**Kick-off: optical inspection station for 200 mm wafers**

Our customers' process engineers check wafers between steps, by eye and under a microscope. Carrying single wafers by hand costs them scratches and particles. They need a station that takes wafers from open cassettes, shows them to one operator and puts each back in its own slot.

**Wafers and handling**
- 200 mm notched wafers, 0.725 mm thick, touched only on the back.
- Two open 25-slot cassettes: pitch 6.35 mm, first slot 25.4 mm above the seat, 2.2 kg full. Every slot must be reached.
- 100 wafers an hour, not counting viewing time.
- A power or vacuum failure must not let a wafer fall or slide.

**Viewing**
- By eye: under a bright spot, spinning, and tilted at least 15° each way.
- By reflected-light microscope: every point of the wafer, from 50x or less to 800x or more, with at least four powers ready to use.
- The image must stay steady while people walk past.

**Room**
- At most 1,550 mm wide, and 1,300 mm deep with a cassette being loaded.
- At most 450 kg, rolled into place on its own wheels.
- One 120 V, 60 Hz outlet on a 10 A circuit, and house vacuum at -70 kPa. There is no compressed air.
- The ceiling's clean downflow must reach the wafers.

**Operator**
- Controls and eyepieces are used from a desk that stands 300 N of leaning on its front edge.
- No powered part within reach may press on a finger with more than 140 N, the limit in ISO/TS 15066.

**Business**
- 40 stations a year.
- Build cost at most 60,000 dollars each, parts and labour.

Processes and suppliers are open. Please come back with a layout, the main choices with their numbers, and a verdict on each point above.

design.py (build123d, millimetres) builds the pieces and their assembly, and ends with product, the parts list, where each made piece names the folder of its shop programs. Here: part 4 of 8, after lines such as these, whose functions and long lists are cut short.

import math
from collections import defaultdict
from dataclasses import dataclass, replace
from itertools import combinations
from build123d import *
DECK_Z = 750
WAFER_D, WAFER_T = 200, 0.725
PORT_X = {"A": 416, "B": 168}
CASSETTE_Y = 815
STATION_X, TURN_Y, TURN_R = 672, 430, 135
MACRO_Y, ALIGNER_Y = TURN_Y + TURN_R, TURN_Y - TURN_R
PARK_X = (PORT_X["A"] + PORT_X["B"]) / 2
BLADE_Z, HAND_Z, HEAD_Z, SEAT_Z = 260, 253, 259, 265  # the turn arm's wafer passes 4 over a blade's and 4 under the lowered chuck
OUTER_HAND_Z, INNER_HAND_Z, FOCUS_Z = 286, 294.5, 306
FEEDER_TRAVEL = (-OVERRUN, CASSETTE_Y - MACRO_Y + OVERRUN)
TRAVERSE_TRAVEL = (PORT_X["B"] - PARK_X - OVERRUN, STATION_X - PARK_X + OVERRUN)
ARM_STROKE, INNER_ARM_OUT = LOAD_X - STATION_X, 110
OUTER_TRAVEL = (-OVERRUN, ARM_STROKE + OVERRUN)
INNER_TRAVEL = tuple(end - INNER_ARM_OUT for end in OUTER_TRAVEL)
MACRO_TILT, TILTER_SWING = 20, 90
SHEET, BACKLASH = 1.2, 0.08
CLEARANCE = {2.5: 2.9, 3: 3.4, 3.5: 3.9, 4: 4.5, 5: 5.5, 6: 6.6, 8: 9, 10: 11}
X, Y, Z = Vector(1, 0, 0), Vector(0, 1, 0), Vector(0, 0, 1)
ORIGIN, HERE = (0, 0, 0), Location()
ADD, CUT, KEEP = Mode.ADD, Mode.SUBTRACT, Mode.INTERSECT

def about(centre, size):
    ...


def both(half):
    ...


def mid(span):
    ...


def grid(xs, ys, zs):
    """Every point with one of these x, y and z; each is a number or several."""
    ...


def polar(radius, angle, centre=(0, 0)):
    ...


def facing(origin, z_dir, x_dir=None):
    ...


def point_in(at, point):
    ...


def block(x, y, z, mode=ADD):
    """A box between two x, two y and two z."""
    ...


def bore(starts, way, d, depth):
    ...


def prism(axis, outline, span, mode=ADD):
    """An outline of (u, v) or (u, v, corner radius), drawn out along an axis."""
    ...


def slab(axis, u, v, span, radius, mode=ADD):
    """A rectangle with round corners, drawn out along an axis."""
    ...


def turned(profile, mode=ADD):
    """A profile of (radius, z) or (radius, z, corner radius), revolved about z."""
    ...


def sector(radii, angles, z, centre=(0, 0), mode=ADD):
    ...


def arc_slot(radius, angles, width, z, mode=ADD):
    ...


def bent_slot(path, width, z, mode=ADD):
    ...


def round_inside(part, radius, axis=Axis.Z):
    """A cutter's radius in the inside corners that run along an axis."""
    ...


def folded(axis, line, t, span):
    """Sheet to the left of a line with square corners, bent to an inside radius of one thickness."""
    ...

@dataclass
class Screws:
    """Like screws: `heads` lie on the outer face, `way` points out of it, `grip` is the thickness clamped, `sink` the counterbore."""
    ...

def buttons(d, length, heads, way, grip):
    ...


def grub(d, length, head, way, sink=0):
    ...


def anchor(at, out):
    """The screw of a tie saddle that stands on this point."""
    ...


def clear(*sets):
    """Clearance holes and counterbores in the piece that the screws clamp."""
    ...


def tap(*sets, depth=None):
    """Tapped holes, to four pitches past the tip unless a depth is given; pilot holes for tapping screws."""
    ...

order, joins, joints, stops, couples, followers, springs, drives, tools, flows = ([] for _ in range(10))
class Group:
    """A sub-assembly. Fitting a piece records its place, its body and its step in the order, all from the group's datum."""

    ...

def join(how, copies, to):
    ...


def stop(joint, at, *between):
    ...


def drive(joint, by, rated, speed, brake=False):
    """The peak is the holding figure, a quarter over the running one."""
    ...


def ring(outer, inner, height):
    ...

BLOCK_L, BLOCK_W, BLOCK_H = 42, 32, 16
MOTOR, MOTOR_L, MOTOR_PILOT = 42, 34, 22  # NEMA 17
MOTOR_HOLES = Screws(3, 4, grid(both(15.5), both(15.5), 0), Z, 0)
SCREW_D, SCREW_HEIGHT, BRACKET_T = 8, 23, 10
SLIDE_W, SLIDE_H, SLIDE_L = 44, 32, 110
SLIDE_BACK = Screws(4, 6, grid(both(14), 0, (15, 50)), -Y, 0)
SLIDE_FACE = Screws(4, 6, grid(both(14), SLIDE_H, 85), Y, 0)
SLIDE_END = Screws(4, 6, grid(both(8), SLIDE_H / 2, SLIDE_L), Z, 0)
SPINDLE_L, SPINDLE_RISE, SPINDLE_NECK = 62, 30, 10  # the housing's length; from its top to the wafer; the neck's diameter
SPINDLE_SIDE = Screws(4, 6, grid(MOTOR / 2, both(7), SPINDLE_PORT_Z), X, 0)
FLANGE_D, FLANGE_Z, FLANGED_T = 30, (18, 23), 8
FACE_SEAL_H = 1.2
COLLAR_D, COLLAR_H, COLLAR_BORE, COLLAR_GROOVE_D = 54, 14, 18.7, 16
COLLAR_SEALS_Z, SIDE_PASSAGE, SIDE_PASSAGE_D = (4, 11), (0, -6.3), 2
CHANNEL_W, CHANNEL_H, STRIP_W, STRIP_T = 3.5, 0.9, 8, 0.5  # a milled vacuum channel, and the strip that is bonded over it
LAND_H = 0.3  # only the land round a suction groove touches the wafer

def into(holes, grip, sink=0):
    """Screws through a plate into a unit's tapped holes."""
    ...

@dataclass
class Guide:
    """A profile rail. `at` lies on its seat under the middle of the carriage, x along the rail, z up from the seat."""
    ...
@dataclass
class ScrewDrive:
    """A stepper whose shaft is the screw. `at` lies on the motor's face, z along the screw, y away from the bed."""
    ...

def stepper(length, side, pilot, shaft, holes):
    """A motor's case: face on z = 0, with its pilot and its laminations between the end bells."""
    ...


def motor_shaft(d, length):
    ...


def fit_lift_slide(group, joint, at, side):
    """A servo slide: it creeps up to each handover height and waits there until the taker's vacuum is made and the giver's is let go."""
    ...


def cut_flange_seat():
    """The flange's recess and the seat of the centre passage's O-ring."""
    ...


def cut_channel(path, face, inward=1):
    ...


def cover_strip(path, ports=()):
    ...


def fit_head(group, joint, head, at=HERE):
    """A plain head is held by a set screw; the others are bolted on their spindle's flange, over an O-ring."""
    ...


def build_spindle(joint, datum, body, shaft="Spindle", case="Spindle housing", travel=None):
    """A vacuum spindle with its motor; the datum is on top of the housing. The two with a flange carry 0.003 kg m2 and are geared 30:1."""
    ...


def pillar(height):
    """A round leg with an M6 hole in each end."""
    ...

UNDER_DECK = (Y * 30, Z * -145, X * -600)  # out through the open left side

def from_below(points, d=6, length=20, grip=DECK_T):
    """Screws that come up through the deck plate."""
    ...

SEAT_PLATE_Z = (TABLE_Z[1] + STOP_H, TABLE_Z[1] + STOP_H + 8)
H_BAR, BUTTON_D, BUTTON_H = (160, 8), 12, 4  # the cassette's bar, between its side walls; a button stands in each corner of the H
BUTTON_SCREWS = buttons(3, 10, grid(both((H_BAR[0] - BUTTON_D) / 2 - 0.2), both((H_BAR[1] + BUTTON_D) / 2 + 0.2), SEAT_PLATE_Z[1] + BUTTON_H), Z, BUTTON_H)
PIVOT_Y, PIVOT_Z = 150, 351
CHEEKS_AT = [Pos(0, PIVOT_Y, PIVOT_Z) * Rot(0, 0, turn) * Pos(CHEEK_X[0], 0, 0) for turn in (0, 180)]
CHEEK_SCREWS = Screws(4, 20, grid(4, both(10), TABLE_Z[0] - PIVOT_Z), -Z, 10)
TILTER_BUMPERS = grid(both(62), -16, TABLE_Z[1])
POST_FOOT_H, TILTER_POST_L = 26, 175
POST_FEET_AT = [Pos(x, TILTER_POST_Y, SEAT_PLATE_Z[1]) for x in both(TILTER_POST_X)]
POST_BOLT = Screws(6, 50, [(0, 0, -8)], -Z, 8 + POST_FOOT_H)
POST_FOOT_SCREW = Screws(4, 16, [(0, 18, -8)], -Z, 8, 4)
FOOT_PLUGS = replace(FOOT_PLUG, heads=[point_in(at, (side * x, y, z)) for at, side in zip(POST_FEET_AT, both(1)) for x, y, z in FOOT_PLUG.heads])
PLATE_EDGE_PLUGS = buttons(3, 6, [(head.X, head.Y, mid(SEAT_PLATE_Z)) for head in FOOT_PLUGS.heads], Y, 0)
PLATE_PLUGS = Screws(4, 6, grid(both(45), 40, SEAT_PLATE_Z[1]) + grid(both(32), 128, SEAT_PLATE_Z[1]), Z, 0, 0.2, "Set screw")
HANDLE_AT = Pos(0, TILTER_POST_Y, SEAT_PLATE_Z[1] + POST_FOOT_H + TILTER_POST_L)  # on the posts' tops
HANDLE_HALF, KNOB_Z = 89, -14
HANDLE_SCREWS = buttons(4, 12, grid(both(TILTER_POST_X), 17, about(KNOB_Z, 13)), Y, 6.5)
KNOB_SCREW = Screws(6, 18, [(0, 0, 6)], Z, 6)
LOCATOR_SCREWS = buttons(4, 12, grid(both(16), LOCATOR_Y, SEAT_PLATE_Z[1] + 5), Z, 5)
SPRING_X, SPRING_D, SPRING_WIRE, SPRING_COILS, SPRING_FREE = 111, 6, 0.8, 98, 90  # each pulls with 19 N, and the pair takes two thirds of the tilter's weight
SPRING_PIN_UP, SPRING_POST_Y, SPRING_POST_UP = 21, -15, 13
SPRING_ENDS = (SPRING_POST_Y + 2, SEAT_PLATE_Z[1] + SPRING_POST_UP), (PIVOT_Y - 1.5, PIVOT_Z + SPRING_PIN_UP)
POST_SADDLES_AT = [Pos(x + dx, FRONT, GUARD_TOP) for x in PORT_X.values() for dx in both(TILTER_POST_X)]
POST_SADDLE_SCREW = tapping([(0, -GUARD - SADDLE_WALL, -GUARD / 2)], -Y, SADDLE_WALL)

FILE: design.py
def fit_tilter(table, port):
    tilter = f"tilter {port}"
    bumpers = table.put("Bumper", [Pos(*p) for p in TILTER_BUMPERS])
    cheeks = table.put("Tilter cheek", CHEEKS_AT)
    table.fasten(*[CHEEK_SCREWS.moved(at) for at in CHEEKS_AT])
    t = Group(tilter, table.datum, tilter)
    plate = t.put("Cassette plate")
    t.put("Cassette locator")
    t.fasten(LOCATOR_SCREWS)
    t.put("Cassette button", [Pos(p) for p in BUTTON_SCREWS.at_depth(BUTTON_H)])
    t.fasten(BUTTON_SCREWS)
    t.put("Spring post", [Pos(x, SPRING_POST_Y, SEAT_PLATE_Z[1]) for x in both(SPRING_X)])
    feet = [t.put(piece, at) for piece, at in zip(("Left post foot", "Post foot"), POST_FEET_AT)]
    t.fasten(*[POST_FOOT_SCREW.moved(at) for at in POST_FEET_AT], FOOT_PLUGS, PLATE_EDGE_PLUGS, PLATE_PLUGS)
    posts = t.put("Tilter post", [at * Pos(0, 0, POST_FOOT_H) for at in POST_FEET_AT])
    t.fasten(*[POST_BOLT.moved(at) for at in POST_FEET_AT])
    t.put("Handle bar", HANDLE_AT)
    t.fasten(HANDLE_SCREWS.moved(HANDLE_AT))
    outward = math.copysign(1, PORT_X[port] - PARK_X)
    for piece, side in (("Outer knob", outward), ("Inner knob", -outward)):
        at = HANDLE_AT * facing((side * HANDLE_HALF, 0, KNOB_Z), X * side)
        t.put(piece, at, X * side)
        t.fasten(KNOB_SCREW.moved(at))
    table.mount(t)
    for cheek, at, side in zip(cheeks, CHEEKS_AT, (1, -1)):
        pivot = at * facing((8, 0, 0), -X)
        hinge = table.unit([("Hinge barrel", pivot), ("Hinge shaft", pivot, tilter)], X * side)
        join("press", hinge[0], cheek)
        join("press", hinge[1], feet[side > 0])
        join("press", table.put("Spring pin", at * facing((8, 0, SPRING_PIN_UP), -X), X * side), cheek)
        start, end = (Vector(side * SPRING_X, y, z) for y, z in SPRING_ENDS)
        spring = table.put("Tilter spring", facing(start, end - start), X * side, 3)
        springs.append({"copy": spring, "from": [tilter, table.point(start)], "to": [table.body, table.point(end)]})
    table.joint(tilter, "hinge", table.body, (0, PIVOT_Y, PIVOT_Z), -X, (0, TILTER_SWING))
    stop(tilter, 0, plate, bumpers[0])
    stop(tilter, TILTER_SWING, posts[0], plate.replace("Cassette plate", "Left post saddle"))
    table.tool(plate, (0, 0, SEAT_PLATE_Z[1]), 2.2)  # a cassette with 25 wafers


def fit_saddles(g):
    g.put("Left post saddle", POST_SADDLES_AT[::2])
    g.put("Right post saddle", POST_SADDLES_AT[1::2])
    g.fasten(*[POST_SADDLE_SCREW.moved(at) for at in POST_SADDLES_AT])


# ---------------------------------------------------------------- Loader beam; the datum is under its rear face, between the ports

LOADER_Y = 70
LOADER_AT = Pos(PARK_X, LOADER_Y, DECK_Z)
LOADER_X, LOADER_Z = (-225, 230), (165, 200)
LOADER_LEGS = grid((-80, 35, 170), 28, 0)
LOADER_LEG_H = LOADER_Z[0]
LOADER_DECK_SCREWS = from_below([(x + dx, y + 6) for x, y, _ in LOADER_LEGS for dx in both(12)])
LOADER_BEAM_SCREWS = Screws(6, 25, [(x + dx, y + 6, LOADER_Z[1]) for x, y, _ in LOADER_LEGS for dx in both(12)], Z, 35, 20)
LOADER_COVER_T, HOSE_TRAY_T = 1.5, 3
LOADER_COVER_SCREWS = buttons(4, 8, [(x, y - 20 - LOADER_COVER_T, 80) for x, y, _ in LOADER_LEGS], -Y, LOADER_COVER_T)
MAST_H = {"Hose mast": 88, "Low hose mast": 56}
MASTS = [(mast, tray, (PORT_X[port] - PARK_X + dx, 54, LOADER_Z[1])) for mast, tray, port, dx in (
    ("Hose mast", "Long hose tray", "A", -88), ("Low hose mast", "Long hose tray", "B", -88), ("Hose mast", "Short hose tray", "A", 32))]
MAST_SCREWS = Screws(5, 25, [(x, y, LOADER_Z[0]) for *_, (x, y, _) in MASTS], -Z, 35, 20)
HOSE_TRAY_SCREW = buttons(4, 12, [(0, 0, HOSE_TRAY_T)], Z, HOSE_TRAY_T)
TRAY_PLUGS = {tray: buttons(3, 6, [(x, y, HOSE_TRAY_T) for x, y in heads], Z, 0)  # screws close the trays' spare holes
              for tray, heads in (("Long hose tray", ((10, 31), (10, 72), (-7, 105))), ("Short hose tray", ((-4, 48), (-4, 92))))}
TIE_MOUNTS = {"Long hose tray": grid(8, (90, 170), 3), "Short hose tray": grid(0, 30, 3)}


def make_loader_leg():
    with BuildPart() as part:
        block(both(21), both(20), (0, LOADER_LEG_H))
        bore((0, -20, 45), Y, 24, 40)  # cable way
        bore(grid(both(12), 6, 0), Z, 6, 15)  # M6
        bore(grid(both(12), 6, LOADER_LEG_H), -Z, 6, 15)
        bore((0, -20, 80), Y, 4, 10)  # M4
    return part.part


def make_loader_beam():
    with BuildPart() as part:
        block(LOADER_X, (0, 105), LOADER_Z)
        clear(LOADER_BEAM_SCREWS, MAST_SCREWS)
        tap(*[FEEDER_BEAM_SCREWS.moved(at).seen_from(LOADER_AT) for at in FEEDER_AT.values()])
    return part.part


def make_loader_cover():
    with BuildPart() as part:
        slab("y", (LOADER_X[0], LOADER_X[1] - 15), (66, LOADER_Z[0] - 0.5), (8 - LOADER_COVER_T, 8), 2)
        clear(LOADER_COVER_SCREWS)
    return part.part


def hose_mast(height):
    with BuildPart() as part:
        block(both(8), both(8), (0, height))
        bore(ORIGIN, Z, 5, 14)  # M5
        bore((0, 0, height), -Z, 4, 12)  # M4
    return part.part


def make_hose_mast():
    return hose_mast(MAST_H["Hose mast"])


def make_low_hose_mast():
    return hose_mast(MAST_H["Low hose mast"])


def hose_tray(piece, length):
    with BuildPart() as part:
        slab("z", both(18), (-10, length), (0, HOSE_TRAY_T), 2)
        clear(HOSE_TRAY_SCREW)
        tap(TRAY_PLUGS[piece], depth=HOSE_TRAY_T)
    return part.part


def make_long_hose_tray():
    return hose_tray("Long hose tray", 190)


def make_short_hose_tray():
    return hose_tray("Short hose tray", 100)


def make_tie_mount():
    with BuildPart() as part:
        slab("z", both(9.5), both(9.5), (0, 1.5), 2)
        block(both(5), both(3), (1.5, 5))
        block(both(2.5), both(3), (1.5, 3.5), CUT)
    return part.part


def make_tie_saddle():
    with BuildPart() as part:
        slab("z", both(4.75), both(7), (0, 5), 1.5)
        block(both(5), both(3.2), (1.5, 5), CUT)
        block(both(2.5), both(7), (1.5, 3.5), CUT)
        clear(anchor(ORIGIN, Z))
    return part.part


def fit_loader_beam(g):
    b = Group("loader beam", LOADER_AT)
    b.put("Loader beam")
    b.put("Loader leg", [Pos(*p) for p in LOADER_LEGS], -Z)
    b.fasten(LOADER_BEAM_SCREWS)
    b.put("Loader cover", HERE, -Y)
    b.fasten(LOADER_COVER_SCREWS)
    for mast, _, foot in MASTS:
        b.put(mast, Pos(*foot))
    b.fasten(MAST_SCREWS)
    b.tie_mount("loader beam", "Loader beam-1", (0, 105, mid(LOADER_Z)), Y, Z)
    g.mount(b, Z, 400)
    g.fasten(LOADER_DECK_SCREWS.moved(LOADER_AT), beyond=UNDER_DECK)


def fit_hose_trays(g):
    for mast, piece, (x, y, z) in MASTS:
        at = LOADER_AT * Pos(x, y, z + MAST_H[mast])
        tray = g.put(piece, at)
        g.fasten(HOSE_TRAY_SCREW.moved(at), TRAY_PLUGS[piece].moved(at))
        for k, p in enumerate(TIE_MOUNTS[piece], 1):
            g.tie_mount(f"{tray} tie {k}", tray, point_in(at, p), Z, Y, rise=7)


# ---------------------------------------------------------------- Feeders; the datum is under the withdrawn wafer

FEEDER_AT = {port: Pos(x, MACRO_Y, DECK_Z) for port, x in PORT_X.items()}
FEEDER_BED_Z = (LOADER_Z[1], LOADER_Z[1] + 10)
FEEDER_BED_X, FEEDER_CAR_Y, FEEDER_SCREW_X = (-24, 72), -340, 38
FEEDER_GUIDE = Guide("Feeder", facing((0, FEEDER_CAR_Y, FEEDER_BED_Z[1]), Z, Y), FEEDER_TRAVEL)
FEEDER_DRIVE = ScrewDrive("Feeder", facing((FEEDER_SCREW_X, FEEDER_CAR_Y - 52, FEEDER_BED_Z[1] + SCREW_HEIGHT), Y, -X), 340, 31, 35, -8, 60, 160)
FEEDER_LEG = (-9, -48)
FEEDER_BEAM_SCREWS = Screws(5, 25, grid(-12, (-418, -398), FEEDER_BED_Z[1]), Z, 10)
FEEDER_LEG_SCREW = Screws(6, 20, [(*FEEDER_LEG, FEEDER_BED_Z[1])], Z, 10)
BLADE_W, BLADE_T, BLADE_ROOT_T = 36, 2.5, 6
FEEDER_CAR_Z = (FEEDER_BED_Z[1] + BLOCK_H, BLADE_Z - BLADE_T)
FEEDER_CAR_SCREWS = FEEDER_GUIDE.carriage_screws(FEEDER_CAR_Z[1] - FEEDER_CAR_Z[0], 10.5)
BLADE_ROOT_Z = (FEEDER_CAR_Z[1], FEEDER_CAR_Z[1] + BLADE_ROOT_T)
BLADE_SCREWS = buttons(4, 12, grid(0, about(FEEDER_CAR_Y, 26), BLADE_ROOT_Z[1]), Z, BLADE_ROOT_T)
BLADE_CHANNEL = [(0, FEEDER_CAR_Y + 28), (0, -6)]
FEEDER_GUARD_SCREWS = buttons(3, 8, grid(FEEDER_BED_X[1] + SHEET, (-340, -100), mid(FEEDER_BED_Z)), X, SHEET)
# A laser gauge looks along a radius at the wafers' edges as the cassette first comes down: it finds full, double and crossed slots, and wafers that have slid out.
MAPPER, MAPPER_XY, MAPPER_Z, MAPPER_SHELF_T = (20, 25, 44), (-118, -190), 250, 3
MAPPER_AT = facing((*MAPPER_XY, MAPPER_Z), Z, (Vector(0, CASSETTE_Y - MACRO_Y) - Vector(*MAPPER_XY)).cross(Z))
MAPPER_SCREWS = Screws(3, 8, grid(0, both(7), -MAPPER_SHELF_T), -Z, MAPPER_SHELF_T)
MAPPER_SHELF_SCREWS = Screws(4, 12, grid(FEEDER_BED_X[0] - MAPPER_SHELF_T, about(MAPPER_XY[1], 26), mid(FEEDER_BED_Z)), -X, MAPPER_SHELF_T)


def make_feeder_bed():
    with BuildPart() as part:
        slab("z", FEEDER_BED_X, (-428, -36), FEEDER_BED_Z, 3)
        tap(*FEEDER_GUIDE.seat_screws, *FEEDER_DRIVE.seat_screws, depth=10)
        tap(FEEDER_GUARD_SCREWS, MAPPER_SHELF_SCREWS)
        FEEDER_DRIVE.cut_home_seat(10)
        clear(FEEDER_BEAM_SCREWS, FEEDER_LEG_SCREW)
    return part.part


def make_tall_pillar():
    return pillar(LOADER_Z[1])


def make_feeder_carriage():
    with BuildPart() as part:
        prism("y", [(-18, FEEDER_CAR_Z[0]), (21, FEEDER_CAR_Z[0]), (21, 221), (55, 221), (55, 246), (18, 246), (18, FEEDER_CAR_Z[1]), (-18, FEEDER_CAR_Z[1])],
              about(FEEDER_CAR_Y, BLOCK_L))
        FEEDER_DRIVE.cut_nut_seat(BLOCK_L)
        clear(FEEDER_CAR_SCREWS)
        tap(BLADE_SCREWS)
    return part.part


def make_feeder_blade():
    """A channel in its underside leads from the fitting on the root to the suction pocket."""
    half, root, face = BLADE_W / 2, FEEDER_CAR_Y - BLOCK_L / 2, BLADE_Z - LAND_H
    with BuildPart() as part:
        prism("z", [(-half, root, 2), (half, root, 2), (half, 22, 12), (-half, 22, 12)], BLADE_ROOT_Z)
        block(both(half), (-130, 22), (face, BLADE_ROOT_Z[1]), CUT)
        slab("z", both(14), both(16), (face, BLADE_Z), 8)
        slab("z", both(11), both(13), (face, BLADE_Z), 5.5, CUT)
        cut_channel(BLADE_CHANNEL, BLADE_ROOT_Z[0])
        for (x, y), d in zip(BLADE_CHANNEL, (5, 2.5)):  # M5, and the port
            bore((x, y, BLADE_ROOT_Z[0]), Z, d, BLADE_ROOT_T)
        clear(BLADE_SCREWS)
    return part.part


def make_blade_strip():
    return cover_strip(BLADE_CHANNEL)


def make_feeder_guard():
    side = FEEDER_BED_X[1] + SHEET
    with BuildPart() as part:
        folded("y", [(side, FEEDER_BED_Z[0]), (side, 252), (24, 252)], SHEET, (-372, -66))
        clear(FEEDER_GUARD_SCREWS)
    return part.part


def make_mapper_shelf():
    side, (x, y) = FEEDER_BED_X[0], MAPPER_XY
    with BuildPart() as part:
        folded("y", [(side, FEEDER_BED_Z[0] - 3), (side, MAPPER_Z), (x - 15, MAPPER_Z)], MAPPER_SHELF_T, about(y, 44))
        clear(MAPPER_SHELF_SCREWS, MAPPER_SCREWS.moved(MAPPER_AT))
    return part.part


def make_mapping_sensor():
    w, d, h = MAPPER
    with BuildPart() as part:
        slab("z", both(w / 2), both(d / 2), (0, h), 2)
        block(both(6), about(d / 2, 1), (10, h - 5), CUT)  # window
        tap(MAPPER_SCREWS, depth=7)
    return part.part


def fit_feeder(g, port):
    feeder = f"feeder {port}"
    f = Group(feeder, FEEDER_AT[port])
    f.put("Feeder bed")
    FEEDER_DRIVE.fit_home(f, feeder)
    f.put("Tall pillar", Pos(*FEEDER_LEG), -Z)
    f.fasten(FEEDER_LEG_SCREW)
    FEEDER_GUIDE.fit(f, feeder)
    f.put("Feeder carriage", body=feeder)
    f.fasten(FEEDER_CAR_SCREWS, body=feeder)
    FEEDER_DRIVE.fit(f, feeder)
    b = Group(f"blade {port}", f.datum, feeder)
    blade = b.put("Feeder blade")
    join("glue", b.put("Blade strip", Pos(0, 0, BLADE_ROOT_Z[0]), -Z), blade)
    b.barb(feeder, facing((*BLADE_CHANNEL[0], BLADE_ROOT_Z[1]), Z, Y), "Elbow barb", feeds=(*BLADE_CHANNEL[1], BLADE_Z - 0.7))
    b.tool(blade, (0, 0, BLADE_Z), 0.055)
    f.mount(b)
    f.fasten(BLADE_SCREWS, body=feeder)
    f.put("Feeder guard", HERE, X)
    f.fasten(FEEDER_GUARD_SCREWS)
    f.put("Mapper shelf", HERE, -X)
    f.fasten(MAPPER_SHELF_SCREWS)
    f.put("Mapping sensor", MAPPER_AT)
    f.fasten(MAPPER_SCREWS.moved(MAPPER_AT))
    g.mount(f, Z, 400)
    g.fasten(FEEDER_BEAM_SCREWS.moved(f.datum), from_below([FEEDER_LEG]).moved(f.datum))


# ---------------------------------------------------------------- Traverse

TRAVERSE_AT = Pos(PARK_X, MACRO_Y, DECK_Z)
TRAVERSE_BED_Z = (90, 100)
TRAVERSE_CAR_X, TRAVERSE_RAIL_Y, TRAVERSE_SCREW_Y = -44, 72, 30
TRAVERSE_LOOP_Y = 119  # its hoses roll between the bed and the wafers of a lowered cassette
TRAVERSE_LEGS = grid((-100, 240), 46, 0)
TRAVERSE_LEG_SCREWS = Screws(6, 18, [(x, y, TRAVERSE_BED_Z[1]) for x, y, _ in TRAVERSE_LEGS], Z, 10, 6)
TRAVERSE_GUIDE = Guide("Traverse", Pos(TRAVERSE_CAR_X, TRAVERSE_RAIL_Y, TRAVERSE_BED_Z[1]), TRAVERSE_TRAVEL)
TRAVERSE_DRIVE = ScrewDrive("Traverse", facing((TRAVERSE_CAR_X - 170, TRAVERSE_SCREW_Y, TRAVERSE_BED_Z[1] + SCREW_HEIGHT), X, Y), 590, 149, 29, -8, 60, 160)
TRAVERSE_CAR_Z = TRAVERSE_BED_Z[1] + BLOCK_H
TRAVERSE_CAR_SCREWS = TRAVERSE_GUIDE.carriage_screws(8, 0)
TRAVERSE_CAR_ANCHOR, TRAVERSE_DECK_ANCHOR = anchor((TRAVERSE_CAR_X, TRAVERSE_LOOP_Y, TRAVERSE_CAR_Z + 8), Z), anchor((93, TRAVERSE_LOOP_Y, 0), Z)
HAND_T, HAND_R, HAND_HOOK = 5, (32, 58), (38, 244)  # its land passes half a turn, so that a wafer also rests on it by its weight
HAND_MOUTH_Y = 28  # it passes the macro head by 3
HAND_PORT = polar(mid(HAND_R), 90)
HAND_LIFT_Y = TRAVERSE_RAIL_Y + 18
HAND_LIFT_AT = Pos(TRAVERSE_CAR_X, HAND_LIFT_Y, HAND_Z - HAND_T - SLIDE_L) * Rot(0, 0, 180)
HAND_SCREWS = replace(into(SLIDE_END, HAND_T - LAND_H, 2.7), length=8, kind="Button screw").moved(HAND_LIFT_AT)


def make_traverse_bed():
    with BuildPart() as part:
        slab("z", (-218, 380), (-4, 92), TRAVERSE_BED_Z, 3)
        tap(*TRAVERSE_GUIDE.seat_screws, *TRAVERSE_DRIVE.seat_screws, depth=10)
        clear(TRAVERSE_LEG_SCREWS)
        TRAVERSE_DRIVE.cut_home_seat(10)
    return part.part


def make_short_pillar():
    return pillar(TRAVERSE_BED_Z[0])


def make_traverse_carriage():
    """The nut's lug is behind the rail, the cables' ledge in front of the lift's wall."""
    y, z, (rear, front), ledge = HAND_LIFT_Y, TRAVERSE_CAR_Z, about(TRAVERSE_SCREW_Y, 32), TRAVERSE_LOOP_Y + 10
    with BuildPart() as part:
        prism("x", [(rear, z - 5), (front, z - 5), (front + 5, z, 8.5), (ledge, z), (ledge, z + 8), (y + 10, z + 8, 8.5), (y + 10, z + 82),
                    (y, z + 82), (y, z + 8), (front, z + 8, 8.5), (front, z + 19), (rear, z + 19)], about(TRAVERSE_CAR_X, BLOCK_L))
        TRAVERSE_DRIVE.cut_nut_seat(BLOCK_L)
        clear(TRAVERSE_CAR_SCREWS, into(SLIDE_BACK, 10).moved(HAND_LIFT_AT))
        tap(TRAVERSE_CAR_ANCHOR, depth=8)
    return part.part


def suction_arc(radii, angles, top):
    """A raised land round a curved suction groove."""
    for width, mode in ((12, ADD), (6.5, CUT)):
        arc_slot(mid(radii), (angles[0] + 12, angles[1] - 12), width, (top - LAND_H, top), mode)


def make_traverse_hand():
    """A hook that lies round the feeder blade's tip and opens toward the macro spindle."""
    z, (left, right) = (HAND_Z - HAND_T, HAND_Z - LAND_H), about(TRAVERSE_CAR_X, 28)
    with BuildPart() as part:
        sector(HAND_R, (HAND_HOOK[0] - 4, HAND_HOOK[1] + 2), z)
        block((0, HAND_R[1]), (0, HAND_MOUTH_Y), z, CUT)
        block(both(BLADE_W / 2 + 3), (-HAND_R[1], 0), z, CUT)
        prism("z", [(left, 0), (right, 30), (right, HAND_LIFT_Y, 4), (left, HAND_LIFT_Y, 4)], z)
        round_inside(part, 6)
        suction_arc(HAND_R, HAND_HOOK, HAND_Z)
        bore((*HAND_PORT, z[0]), Z, 5, HAND_T)  # M5
        clear(HAND_SCREWS)
    return part.part


def fit_traverse(g):
    t = Group("traverse", TRAVERSE_AT)
    t.put("Traverse bed")
    TRAVERSE_DRIVE.fit_home(t, "traverse")
    t.put("Short pillar", [Pos(*p) for p in TRAVERSE_LEGS], -Z)
    t.fasten(TRAVERSE_LEG_SCREWS)
    TRAVERSE_GUIDE.fit(t, "traverse")
    t.put("Traverse carriage", body="traverse")
    t.fasten(TRAVERSE_CAR_SCREWS, body="traverse")
    TRAVERSE_DRIVE.fit(t, "traverse")
    t.body = "traverse"
    t.tie_saddle("traverse carriage", TRAVERSE_CAR_ANCHOR, X, rise=9.5)
    fit_lift_slide(t, "hand lift", HAND_LIFT_AT, -X)
    t.body = "hand lift"
    t.tool(t.put("Traverse hand"), (0, 0, HAND_Z), 0.055)
    t.fasten(HAND_SCREWS)
    t.barb("hand", facing((*HAND_PORT, HAND_Z - HAND_T), -Z), feeds=(*HAND_PORT, HAND_Z - 0.7))
    g.tie_mount("traverse motor", "Deck plate-1", (78, 600, DECK_Z), Z, -X, rise=7)
    g.tie_saddle("traverse deck", TRAVERSE_DECK_ANCHOR.moved(TRAVERSE_AT), -X, rise=9.5)
    g.mount(t, Z, 400)
    g.fasten(from_below(TRAVERSE_LEGS).moved(TRAVERSE_AT), beyond=UNDER_DECK)


# ---------------------------------------------------------------- Macro spindle, turn arm and aligner

STATION_AT = Pos(STATION_X, TURN_Y, DECK_Z)
STATION_T = 10
STATION_DECK_SCREWS = Screws(6, 18, grid((20, 85), both(70), STATION_T), Z, STATION_T)
LIFT_POST_X, LIFT_Z = 77, 60
LIFT_FACE_X = LIFT_POST_X - SLIDE_H
LIFT_AT = Pos(LIFT_POST_X, 0, LIFT_Z) * Rot(0, 0, 90)  # from a spindle's axis
MACRO_AT, ALIGNER_AT = Pos(0, TURN_R, 0), Pos(0, -TURN_R, 0)
LIFT_POST_SCREWS = Screws(5, 16, grid(LIFT_POST_X + 5, both(14), 0), -Z, STATION_T, 5.5)
TURN_POST_SCREWS = Screws(5, 16, grid(MOTOR / 2 + 7, both(14), 0), -Z, STATION_T, 5.5)
SPINDLE_AT = Pos(0, 0, HEAD_Z - SPINDLE_RISE)
PAD_T, PAD_R, PAD_GROOVE_R, PAD_HALF_ANGLE = 3, (80, 102), 89, 37
TURN_CHANNEL = [(0, y) for y in both(TURN_R - PAD_GROOVE_R)]
TURN_SPINDLE_AT = Pos(0, 0, SEAT_Z - PAD_T - SPINDLE_RISE)
TURN_SPINDLE_SCREWS = into(SPINDLE_SIDE, 14).moved(TURN_SPINDLE_AT)
LIFT_TABLE_SCREWS = into(SLIDE_FACE, 8).moved(LIFT_AT)
ALIGNER_SPINDLE_SCREWS = into(SPINDLE_SIDE, LIFT_FACE_X - MOTOR / 2, 5).moved(SPINDLE_AT)
TILT_Z, TILT_MOTOR_L = 195, 66
TILT_MOTOR_AT = facing((LIFT_FACE_X, 0, TILT_Z), -X, Y)
TILT_MOTOR_SCREWS = into(MOTOR_HOLES, 8, 4).moved(TILT_MOTOR_AT)
CRADLE_SCREWS = into(SPINDLE_SIDE, 14, 4).moved(SPINDLE_AT)
CRADLE_GRUB = grub(4, 10, (30, 14, TILT_Z), Y, 0.5)


def make_station_base():
    with BuildPart() as part:
        slab("z", (8, 97), both(TURN_R + 25), (0, STATION_T), 5)
        clear(STATION_DECK_SCREWS, TURN_POST_SCREWS, LIFT_POST_SCREWS.moved(MACRO_AT), LIFT_POST_SCREWS.moved(ALIGNER_AT))
    return part.part


def make_lift_post():
    with BuildPart() as part:
        block((LIFT_POST_X, LIFT_POST_X + 10), both(SLIDE_W / 2), (STATION_T, LIFT_Z + 65))
        clear(into(SLIDE_BACK, 10).moved(LIFT_AT))
        tap(LIFT_POST_SCREWS)
    return part.part


def make_turn_post():
    top = TURN_SPINDLE_AT.position.Z
    with BuildPart() as part:
        block((MOTOR / 2, MOTOR / 2 + 14), both(MOTOR / 2), (STATION_T, top - 5))
        block((MOTOR / 2, MOTOR / 2 + 1), both(MOTOR / 2), (STATION_T, top - SPINDLE_L + 3), CUT)  # clear of the motor
        clear(TURN_SPINDLE_SCREWS)
        tap(TURN_POST_SCREWS)
    return part.part


def make_aligner_bracket():
    face = LIFT_FACE_X
    with BuildPart() as part:
        prism("y", [(face - 8, 130), (face, 130), (face, 224), (MOTOR / 2, 224), (MOTOR / 2, 190), (face - 8, 190, 8.5)], both(MOTOR / 2))
        clear(LIFT_TABLE_SCREWS, ALIGNER_SPINDLE_SCREWS)
    return part.part


def make_tilt_motor_plate():
    with BuildPart() as part:
        slab("x", both(SLIDE_W / 2), (130, TILT_Z + 22), (LIFT_FACE_X - 8, LIFT_FACE_X), 3)
        bore(TILT_MOTOR_AT.position, -X, MOTOR_PILOT, 8)
        clear(LIFT_TABLE_SCREWS, TILT_MOTOR_SCREWS)
    return part.part


def make_tilt_motor():
    return stepper(TILT_MOTOR_L, MOTOR, MOTOR_PILOT, 8, MOTOR_HOLES)


def make_tilt_motor_shaft():
    return motor_shaft(8, 22)


def make_tilt_cradle():
    with BuildPart() as part:
        slab("x", both(14), (TILT_Z - 12, TILT_Z + 26), (MOTOR / 2, MOTOR / 2 + 14), 3)
        bore((MOTOR / 2, 0, TILT_Z), X, 8, 14)
        clear(CRADLE_SCREWS)
        tap(CRADLE_GRUB)
    return part.part

def make_turn_arm():
    """Two seats back to back, each under the edge of a wafer and each with a channel of its own."""
    z, groove = (SPINDLE_RISE - FLANGED_T, SPINDLE_RISE), COLLAR_GROOVE_D / 2
    with BuildPart() as part:
        block(both(40), both(48), z)
        for side in both(1):
            sector(PAD_R, about(-90 * side, 2 * PAD_HALF_ANGLE), z, (0, side * TURN_R))
        round_inside(part, 8)
        cut_flange_seat()
        turned([(groove + dr, FLANGE_Z[1] + dz) for dr, dz in ((0, 0), (2.3, 0), (2.3, FACE_SEAL_H), (0, FACE_SEAL_H))], CUT)
        bore((*SIDE_PASSAGE, FLANGE_Z[1]), Z, SIDE_PASSAGE_D, FLANGED_T)
        bent_slot(TURN_CHANNEL, STRIP_W + 0.2, (SPINDLE_RISE - STRIP_T, SPINDLE_RISE), CUT)
        for passage, port in zip((SIDE_PASSAGE, (0, 0)), TURN_CHANNEL):
            bent_slot([passage, port], CHANNEL_W, (SPINDLE_RISE - STRIP_T - CHANNEL_H, SPINDLE_RISE), CUT)
    return part.part


def make_turn_arm_strip():
    return cover_strip(TURN_CHANNEL, TURN_CHANNEL)


def make_seat_pad():
    """The origin is the centre of the wafer that it holds."""
    with BuildPart() as part:
        sector(PAD_R, about(-90, 2 * PAD_HALF_ANGLE), (0, PAD_T))
        arc_slot(PAD_GROOVE_R, about(-90, 60), 4.5, (PAD_T - 0.5, PAD_T), CUT)
        bore((0, -PAD_GROOVE_R, 0), Z, 1.5, PAD_T)
    return part.part


def fit_station(g):
    s = Group("station", STATION_AT)
    s.put("Station base")
    s.tie_mount("station", "Station base-1", (85, 0, STATION_T), Z, -X)
    s.tie_mount("turn post", s.put("Turn post"), (MOTOR / 2 + 1, 0, 70), -X, Z, rise=9.5)
    s.tie_mount("macro cable", "Turn post-1", (MOTOR / 2 + 14, 0, 125), X, Y, rise=9.5)
    s.put("Lift post", [MACRO_AT, ALIGNER_AT])
    s.fasten(TURN_POST_SCREWS, LIFT_POST_SCREWS.moved(MACRO_AT), LIFT_POST_SCREWS.moved(ALIGNER_AT))
    s.tie_mount("lift post", "Lift post-2", (LIFT_POST_X + 10, 12 - TURN_R, 55), X, Z, rise=10)
    fit_lift_slide(s, "macro lift", MACRO_AT * LIFT_AT, -X)
    fit_lift_slide(s, "aligner lift", ALIGNER_AT * LIFT_AT, X)

    s.body = "aligner lift"
    s.put("Aligner bracket", ALIGNER_AT, -X)
    s.fasten(LIFT_TABLE_SCREWS.moved(ALIGNER_AT))
    spindle = build_spindle("aligner spin", s.datum * ALIGNER_AT * SPINDLE_AT, s.body)
    spindle.tool(fit_head(spindle, "aligner spin", "Spindle head"), (0, 0, SPINDLE_RISE), 0.055)
    s.mount(spindle, -X)
    s.fasten(ALIGNER_SPINDLE_SCREWS.moved(ALIGNER_AT))

    s.body = "macro lift"
    s.put("Tilt motor plate", MACRO_AT, -X)
    s.fasten(LIFT_TABLE_SCREWS.moved(MACRO_AT))
    motor = s.unit([("Tilt motor", MACRO_AT * TILT_MOTOR_AT), ("Tilt motor shaft", MACRO_AT * TILT_MOTOR_AT, "macro tilt")], X)
    s.fasten(TILT_MOTOR_SCREWS.moved(MACRO_AT))
    s.joint("macro tilt", "hinge", s.body, (LIFT_FACE_X, TURN_R, TILT_Z), -X, both(MACRO_TILT))
    drive("macro tilt", motor, 2, 60)
    spindle = build_spindle("macro spin", s.datum * MACRO_AT * SPINDLE_AT, "macro tilt")
    spindle.tool(fit_head(spindle, "macro spin", "Spindle head"), (0, 0, SPINDLE_RISE), 0.055)
    spindle.put("Tilt cradle", SPINDLE_AT.inverse(), X)
    spindle.fasten(CRADLE_SCREWS.seen_from(SPINDLE_AT))
    s.mount(spindle, -X)
    s.fasten(CRADLE_GRUB.moved(MACRO_AT), body="macro tilt")

    s.body = "frame"
    spindle = build_spindle("turn arm", s.datum * TURN_SPINDLE_AT, s.body, "Turn spindle", travel=(0, 180))  # the controller's range: half a turn, there and back
    arm = fit_head(spindle, "turn arm", "Turn arm")
    join("glue", spindle.put("Turn arm strip", Pos(0, 0, SPINDLE_RISE - STRIP_T), body="turn arm"), arm)
    for piece, turn in (("Front seat pad", 0), ("Rear seat pad", 180)):
        join("glue", spindle.put(piece, Rot(0, 0, turn) * Pos(0, TURN_R, SPINDLE_RISE), body="turn arm"), arm)
    spindle.tool(arm, (0, TURN_R, SPINDLE_RISE + PAD_T), 0.055)
    s.mount(spindle, Z, 150)
    s.fasten(TURN_SPINDLE_SCREWS)
    g.mount(s, Z, 400)
    g.fasten(STATION_DECK_SCREWS.moved(STATION_AT))


# ---------------------------------------------------------------- Exchange bridge and arms; the datum is on the aligner's axis

BRIDGE_AT = Pos(STATION_X, ALIGNER_Y, DECK_Z)
BRIDGE_X = (-84, 374)
BRIDGE_BASE_Z, BRIDGE_TOP_Z = (28, 42), (405, 415)
BRIDGE_POST_Y = (-247, -233)
BRIDGE_OPENING, BRIDGE_LOW_OPENING, BRIDGE_STEP_Z = (-17, 311), (13, 273), 208
RAIL_BAR_Y = (BRIDGE_POST_Y[1], BRIDGE_POST_Y[1] + 10)
BRIDGE_FEET = grid((-70, 60, 240, 355), -195, 0) + grid((-20, 300), -160, 0)
BRIDGE_DECK_SCREWS = Screws(6, 50, [(x, y, BRIDGE_BASE_Z[1]) for x, y, _ in BRIDGE_FEET], Z, BRIDGE_BASE_Z[1])
BRIDGE_POST_SCREWS = Screws(6, 25, grid((-70, 0, 287, 360), mid(BRIDGE_POST_Y), BRIDGE_BASE_Z[0]), -Z, 14)
BRIDGE_TOP_SCREWS = Screws(5, 16, grid((-58, -42, 342, 360), mid(BRIDGE_POST_Y), BRIDGE_TOP_Z[1]), Z, 10, 5.5)
BRIDGE_BEAM_SCREWS = Screws(5, 16, grid((-30, 325), BRIDGE_POST_Y[0], (377, 395)), -Y, 14, 6)
RAIL_BAR_SCREWS = Screws(5, 16, grid((-45, 340), BRIDGE_POST_Y[0], both(9)), -Y, 14, 6)
SPARE_BAR_HOLES = grid((17, 57), RAIL_BAR_Y[0], 0)  # the rail's row of holes runs on past its end
SPARE_POST_HOLES = grid((-43, -7, 292, 328, 364), BRIDGE_POST_Y[0], 76) + grid(297, BRIDGE_POST_Y[0], 149)
SPARE_POST_SEATS = Screws(4, 16, [p for xs, z in (((-41, -28), 104), ((-7, 290, 322), 201), ((-26, 364), 295)) for p in grid(xs, BRIDGE_POST_Y[0], z)], -Y, 14, 4.5)
ARM_CAR_X = 103  # from a hand's centre to its carriage
LEVELS = {"outer arm": 280, "inner arm": 150}  # the heights of their rails
ARM_OUT = {"outer arm": 0, "inner arm": INNER_ARM_OUT}
# The controller's interlocks count a wafer on every holder:
# - The stage has its viewing field, 100 each way with the chuck up, only with both arms within VIEW_OUT of the aligner: the hangers then stand 16 clear.
# - An arm goes beyond VIEW_OUT only with the stage at x >= 0 and y <= 0, or on the wafer line, and the stage stays there until both are back.
# - The chuck goes down or up only with both arms within VIEW_OUT, or docked at its index with each arm at an end of its stroke.
# - The raised chuck docks or leaves only while no wafer is on a hand beyond VIEW_OUT, and a hand takes a wafer past it only while it is down.
# - The aligner takes a wafer through the hands' planes only with both arms beyond ALIGN_OUT; at a handover the one arm is at home, the other there.
# - The turn arm swings only with the macro and aligner lifts down and the stage at x >= -100, or its chuck down.
VIEW_OUT, ALIGN_OUT = 35, WAFER_D + 10
ARM_SCREW_DROP, ARM_MOTOR_X = 50, -28
ARM_GUIDES = {arm: Guide(arm.capitalize(), facing((ARM_CAR_X + ARM_OUT[arm], RAIL_BAR_Y[1], LEVELS[arm]), Y, X), travel)
              for arm, travel in (("outer arm", OUTER_TRAVEL), ("inner arm", INNER_TRAVEL))}
ARM_DRIVES = {arm: ScrewDrive("Exchange", facing((ARM_MOTOR_X, BRIDGE_POST_Y[1] + SCREW_HEIGHT, z - ARM_SCREW_DROP), X, -Z), 400,
                              ARM_CAR_X + ARM_OUT[arm] - BLOCK_L / 2 - ARM_MOTOR_X, 376, -8, 60, 160) for arm, z in LEVELS.items()}
ARM_CAR_Y = RAIL_BAR_Y[1] + BLOCK_H
SICKLE_T, EXCHANGE_HAND_T, EXCHANGE_HAND_W, HAND_ANGLE = 8, 4, 32, 50  # the hands point at the wafer's centre
HAND_PAD, HAND_LAND_W, HAND_POCKET_W = [polar(r, HAND_ANGLE) for r in (50, 82)], 26, 14  # the pocket holds with 42 N
SHEAVES = grid((102, 171), RAIL_BAR_Y[0], 10)  # the outer arm's vacuum hose lies over them; they are screwed fast
SHEAVE_GROOVE = ((4.5, 9.5), 36)  # its span and diameter
SHEAVE_SCREWS = Screws(4, 20, [(x, y - 12, z) for x, y, z in SHEAVES], -Y, 12)
INNER_LOOP_ANCHOR, INNER_CAR_ANCHOR = anchor((225, -180, BRIDGE_BASE_Z[1]), Z), anchor((ARM_CAR_X + INNER_ARM_OUT, ARM_CAR_Y + 10, 122), Y)
RAIL_BAR_ANCHOR = anchor((180, RAIL_BAR_Y[0], -7), -Y)

EDGE_LAMP, EDGE_LAMP_PLUG = (-48, -92), (-73, BRIDGE_POST_Y[1] + 4.5, 337)
LINE_WINDOW_Y, LINE_SENSOR_Z = (8, 40), SEAT_Z - 25  # the wafer is aligned 3 over its seat, 9 above the window
EDGE_SENSOR_LEG = (EDGE_LAMP[0], EDGE_LAMP[1] - mid(LINE_WINDOW_Y))  # its window lies under the lamp, across the wafer's edge
SENSOR_HOLDER_Z = (338, BRIDGE_TOP_Z[0])
SENSOR_HOLDER_SCREWS = Screws(5, 16, grid((-65, -30), -125, BRIDGE_TOP_Z[1]), Z, 10, 5.5)
LINE_SENSOR_SCREW = Screws(6, 20, [(0, 0, 20)], Z, 20, 10)


@dataclass
class Sickle:
    """An exchange arm bows round the objectives from its carriage to a hanger, from which the hand reaches back under the wafer."""
    name: str
    root_y: float
    column: float  # the thickness of its carriage at the top
    hanger_x: float  # the outer one stands 10 clear of a wafer that is tilted on the macro spindle
    hanger_y: float
    bow_x: float
    z: float
    hand_z: float
    port_x: float  # of the fitting on its carriage's column
    port_drop: float  # below the sickle, clear of the root screws

    @property
    def root_screws(self):
        return Screws(4, 12, grid(about(ARM_CAR_X, 20), self.root_y, self.z + SICKLE_T), Z, SICKLE_T, 4)

    @property
    def hanger_screws(self):
        return Screws(4, 12, grid(about(self.hanger_x, 18), self.hanger_y, self.z + SICKLE_T), Z, SICKLE_T, 4)

    @property
    def hand_screws(self):
        return buttons(3, 10, grid(about(self.hanger_x, 18), self.hanger_y, self.hand_z - EXCHANGE_HAND_T), -Z, EXCHANGE_HAND_T - LAND_H)

    @property
    def barb_places(self):
        """Vacuum leaves the carriage's column and enters the hanger."""
        return [facing((ARM_CAR_X + self.port_x, self.root_y + self.column / 2, self.z - self.port_drop), Y), facing((self.hanger_x, self.hanger_y - 9, self.z - 8), -Y)]

    @property
    def channel(self):
        return [(self.hanger_x, self.hanger_y), (self.hanger_x, self.hanger_x * math.tan(math.radians(HAND_ANGLE))), HAND_PAD[1]]

    def edge(self, side):
        """The back (-1) or the hollow side (1)."""
        points = [Vector(ARM_CAR_X + 18 * side, self.root_y + 8), Vector(self.bow_x + 15 * side, 0), Vector(self.hanger_x + 18 * side, self.hanger_y - 10)]
        return Edge.make_three_point_arc(*points) if side < 0 else Edge.make_spline(points, [Vector(-0.8, 1), Vector(0.8, 1)])

    def make_arm(self):
        x, z, rear, front = ARM_CAR_X, (self.z, self.z + SICKLE_T), self.root_y, self.hanger_y
        left, right = about(self.hanger_x, 36)
        with BuildPart() as part:
            with BuildSketch(Plane.XY.offset(z[0])):
                with BuildLine():
                    add([self.edge(side) for side in both(1)])
                    Polyline((x - 18, rear + 8), (x - 18, rear - 7), (x + 18, rear - 7), (x + 18, rear + 8))
                    Polyline((left, front - 10), (left, front + 9), (right, front + 9), (right, front - 10))
                make_face()
            extrude(amount=SICKLE_T, dir=Z)
            round_inside(part, 10)
            clear(self.root_screws, self.hanger_screws)
        return part.part

    def make_hanger(self):
        with BuildPart() as part:
            slab("z", about(self.hanger_x, 32), about(self.hanger_y, 18), (self.hand_z - LAND_H, self.z), 2)
            tap(self.hanger_screws, self.hand_screws)
            bore(self.barb_places[1].position, Y, 5, 14)  # M5
            for d, depth in ((6, self.z - self.hand_z - 4), (9, 1.2)):  # the passage, and the seat of its O-ring
                bore((*self.channel[0], self.hand_z - LAND_H), Z, d, depth)
        return part.part

    def make_hand(self):
        """It lies wholly in front of the spindles' line, so that it passes them either way."""
        (left, right), y, knee = about(self.hanger_x, EXCHANGE_HAND_W), self.hanger_y + 9, self.channel[1]
        z = (self.hand_z - EXCHANGE_HAND_T, self.hand_z - LAND_H)
        with BuildPart() as part:
            bent_slot([HAND_PAD[0], knee], EXCHANGE_HAND_W, z)
            prism("z", [(left, knee[1]), (right, knee[1]), (right, y, 2), (left, y, 2)], z)
            round_inside(part, 12)
            for width, mode in ((HAND_LAND_W, ADD), (HAND_POCKET_W, CUT)):
                bent_slot(HAND_PAD, width, (z[1], self.hand_z), mode)
            cut_channel(self.channel, z[0])
            bore([(*self.channel[k], z[0]) for k in (0, -1)], Z, 2.5, EXCHANGE_HAND_T)  # from the hanger, and to the pocket
            clear(self.hand_screws)
        return part.part


SICKLES = {"outer arm": Sickle("Outer", ARM_CAR_Y + 5, 10, 120, 205, 8, 362, OUTER_HAND_Z, -28, 8),
           "inner arm": Sickle("Inner", ARM_CAR_Y + 22, 12, 106, 158, 16, 338, INNER_HAND_Z, 0, 16)}
ARM_INLETS = {  # vacuum reaches the outer carriage from behind the rails, and the inner one from below
    "outer arm": (SICKLES["outer arm"].barb_places[0].position - Y * SICKLES["outer arm"].column, -Y, -X, "Long elbow barb"),
    "inner arm": (Vector(ARM_CAR_X + INNER_ARM_OUT - BLOCK_L / 2, SICKLES["inner arm"].root_y, SICKLES["inner arm"].barb_places[0].position.Z), -X, -Z, "Elbow barb")}


def make_bridge_base():
    with BuildPart() as part:
        slab("z", (BRIDGE_X[0] - 6, BRIDGE_X[1] + 6), (BRIDGE_POST_Y[0], -140), BRIDGE_BASE_Z, 3)
        clear(BRIDGE_DECK_SCREWS, BRIDGE_POST_SCREWS)
        tap(INNER_LOOP_ANCHOR)
    return part.part


def make_bridge_foot():
    return ring(36, CLEARANCE[6], BRIDGE_BASE_Z[0])


def bridge_post(side):
    edge, high, low = BRIDGE_X[side], BRIDGE_OPENING[side], BRIDGE_LOW_OPENING[side]
    prism("y", [(edge, BRIDGE_BASE_Z[1]), (low, BRIDGE_BASE_Z[1]), (low, BRIDGE_STEP_Z), (high, BRIDGE_STEP_Z, 6.5), (high, BRIDGE_TOP_Z[0]), (edge, BRIDGE_TOP_Z[0])], BRIDGE_POST_Y)
    bore(SPARE_POST_HOLES, Y, 3.3, 14)
    clear(SPARE_POST_SEATS, BRIDGE_BEAM_SCREWS, *[RAIL_BAR_SCREWS.moved(Pos(0, 0, z)) for z in LEVELS.values()])
    tap(BRIDGE_POST_SCREWS, BRIDGE_TOP_SCREWS)
    tap(*[screw_drive.seat_screws[side] for screw_drive in ARM_DRIVES.values()], depth=14)


def make_bridge_motor_post():
    with BuildPart() as part:
        bridge_post(0)
        tap(LAMP_BLOCK_SCREWS, depth=14)
    return part.part


def make_bridge_end_post():
    with BuildPart() as part:
        bridge_post(1)
        for screw_drive in ARM_DRIVES.values():
            screw_drive.cut_home_seat(14)
    return part.part


def make_bridge_beam():
    with BuildPart() as part:
        block((-42, 337), RAIL_BAR_Y, (367, BRIDGE_TOP_Z[0]))
        tap(BRIDGE_BEAM_SCREWS, depth=10)
        bore(grid((-7, 139, 285), RAIL_BAR_Y[0], (385, 398)), Y, 3.3, 10)
    return part.part


def make_bridge_top():
    with BuildPart() as part:
        prism("z", [(BRIDGE_X[0], BRIDGE_POST_Y[0], 0.5), (BRIDGE_X[1], BRIDGE_POST_Y[0], 0.5), (BRIDGE_X[1], -105, 2), (BRIDGE_X[0], -105, 2)], BRIDGE_TOP_Z)
        clear(BRIDGE_TOP_SCREWS, SENSOR_HOLDER_SCREWS)
    return part.part


def make_rail_bar():
    with BuildPart() as part:
        block((-58, BRIDGE_X[1] - 2), RAIL_BAR_Y, both(15))
        tap(RAIL_BAR_SCREWS, SHEAVE_SCREWS, RAIL_BAR_ANCHOR, *[s.moved(Pos(0, 0, -LEVELS["outer arm"])) for s in ARM_GUIDES["outer arm"].seat_screws], depth=10)
        bore(SPARE_BAR_HOLES, Y, 3, 10)  # M3
    return part.part


def make_hose_sheave():
    (low, high), root = SHEAVE_GROOVE
    with BuildPart() as part:
        turned([(2.25, 0), (7, 0), (7, 3), (21, 3), (21, low), (root / 2, low), (root / 2, high), (21, high), (21, 11), (7, 11), (7, 12), (2.25, 12)])
    return part.part


def arm_carriage(arm, column, root=()):
    """A plate on the guide block, with the nut's lug below it and a column up to the sickle."""
    y, z = ARM_CAR_Y, LEVELS[arm] - ARM_SCREW_DROP
    prism("x", [(y, z + 17, *root), (y - 15, z + 17), (y - 15, z - 17), (y + 10, z - 17), *column], about(ARM_CAR_X + ARM_OUT[arm], BLOCK_L))
    ARM_DRIVES[arm].cut_nut_seat(BLOCK_L)
    clear(ARM_GUIDES[arm].carriage_screws(10))
    tap(SICKLES[arm].root_screws.moved(Pos(ARM_OUT[arm], 0, 0)))


def make_outer_carriage():
    """Its two fittings stand back to back in an ear."""
    top = SICKLES["outer arm"].z
    with BuildPart() as part:
        arm_carriage("outer arm", [(ARM_CAR_Y + 10, top), (ARM_CAR_Y, top)])
        block((ARM_CAR_X - 35, ARM_CAR_X - BLOCK_L / 2), (ARM_CAR_Y, ARM_CAR_Y + 10), (top - 16, top))
        round_inside(part, 7, Axis.Y)
        bore(ARM_INLETS["outer arm"][0], Y, 5, 10)  # M5
    return part.part


def make_inner_carriage():
    """Cranked forward, to pass the outer carriage."""
    y, top, crank = ARM_CAR_Y, SICKLES["inner arm"].z, LEVELS["inner arm"] + 26
    with BuildPart() as part:
        arm_carriage("inner arm", [(y + 10, crank, 8.5), (y + 28, crank), (y + 28, top), (y + 16, top), (y + 16, crank + 16, 8.5), (y, crank + 16)], [8.5])
        bore(SICKLES["inner arm"].barb_places[0].position + X * INNER_ARM_OUT, -Y, 5, 8.5)  # M5
        bore(ARM_INLETS["inner arm"][0], X, 5, 7)  # M5
        bore(ARM_INLETS["inner arm"][0], X, 3, BLOCK_L / 2)
        tap(INNER_CAR_ANCHOR)
    return part.part


def make_outer_sickle():
    return SICKLES["outer arm"].make_arm()


def make_inner_sickle():
    return SICKLES["inner arm"].make_arm()


def make_outer_hanger():
    return SICKLES["outer arm"].make_hanger()


def make_inner_hanger():
    return SICKLES["inner arm"].make_hanger()


def make_outer_hand():
    return SICKLES["outer arm"].make_hand()


def make_inner_hand():
    return SICKLES["inner arm"].make_hand()


def make_outer_hand_strip():
    return cover_strip(SICKLES["outer arm"].channel)


def make_inner_hand_strip():
    return cover_strip(SICKLES["inner arm"].channel)


def make_edge_lamp_holder():
    with BuildPart() as part:
        slab("z", (BRIDGE_X[0], -16), (-140, -72), SENSOR_HOLDER_Z, 3)
        bore((*EDGE_LAMP, SENSOR_HOLDER_Z[0]), Z, 12, 16)  # M12 x 1
        bore((*EDGE_LAMP, SENSOR_HOLDER_Z[0]), Z, 10, 38)
        bore((*EDGE_LAMP, SENSOR_HOLDER_Z[0] + 30), -Y, 8, 50)  # the lamp's leads
        tap(SENSOR_HOLDER_SCREWS)
    return part.part


def make_edge_lamp():
    """Its parallel beam throws the wafer's edge on the line sensor."""
    with BuildPart() as part:
        turned([(0, -20), (20, -20), (20, -22), (24, -22), (24, 0), (6, 0), (6, 12), (0, 12)])
    return part.part


def make_line_sensor():
    with BuildPart() as part:
        slab("z", both(15), (-15, 45), (0, 20), 3)
        block(both(3), LINE_WINDOW_Y, (19, 20), CUT)
        clear(LINE_SENSOR_SCREW)
    return part.part


def make_sensor_pillar():
    return pillar(LINE_SENSOR_Z)
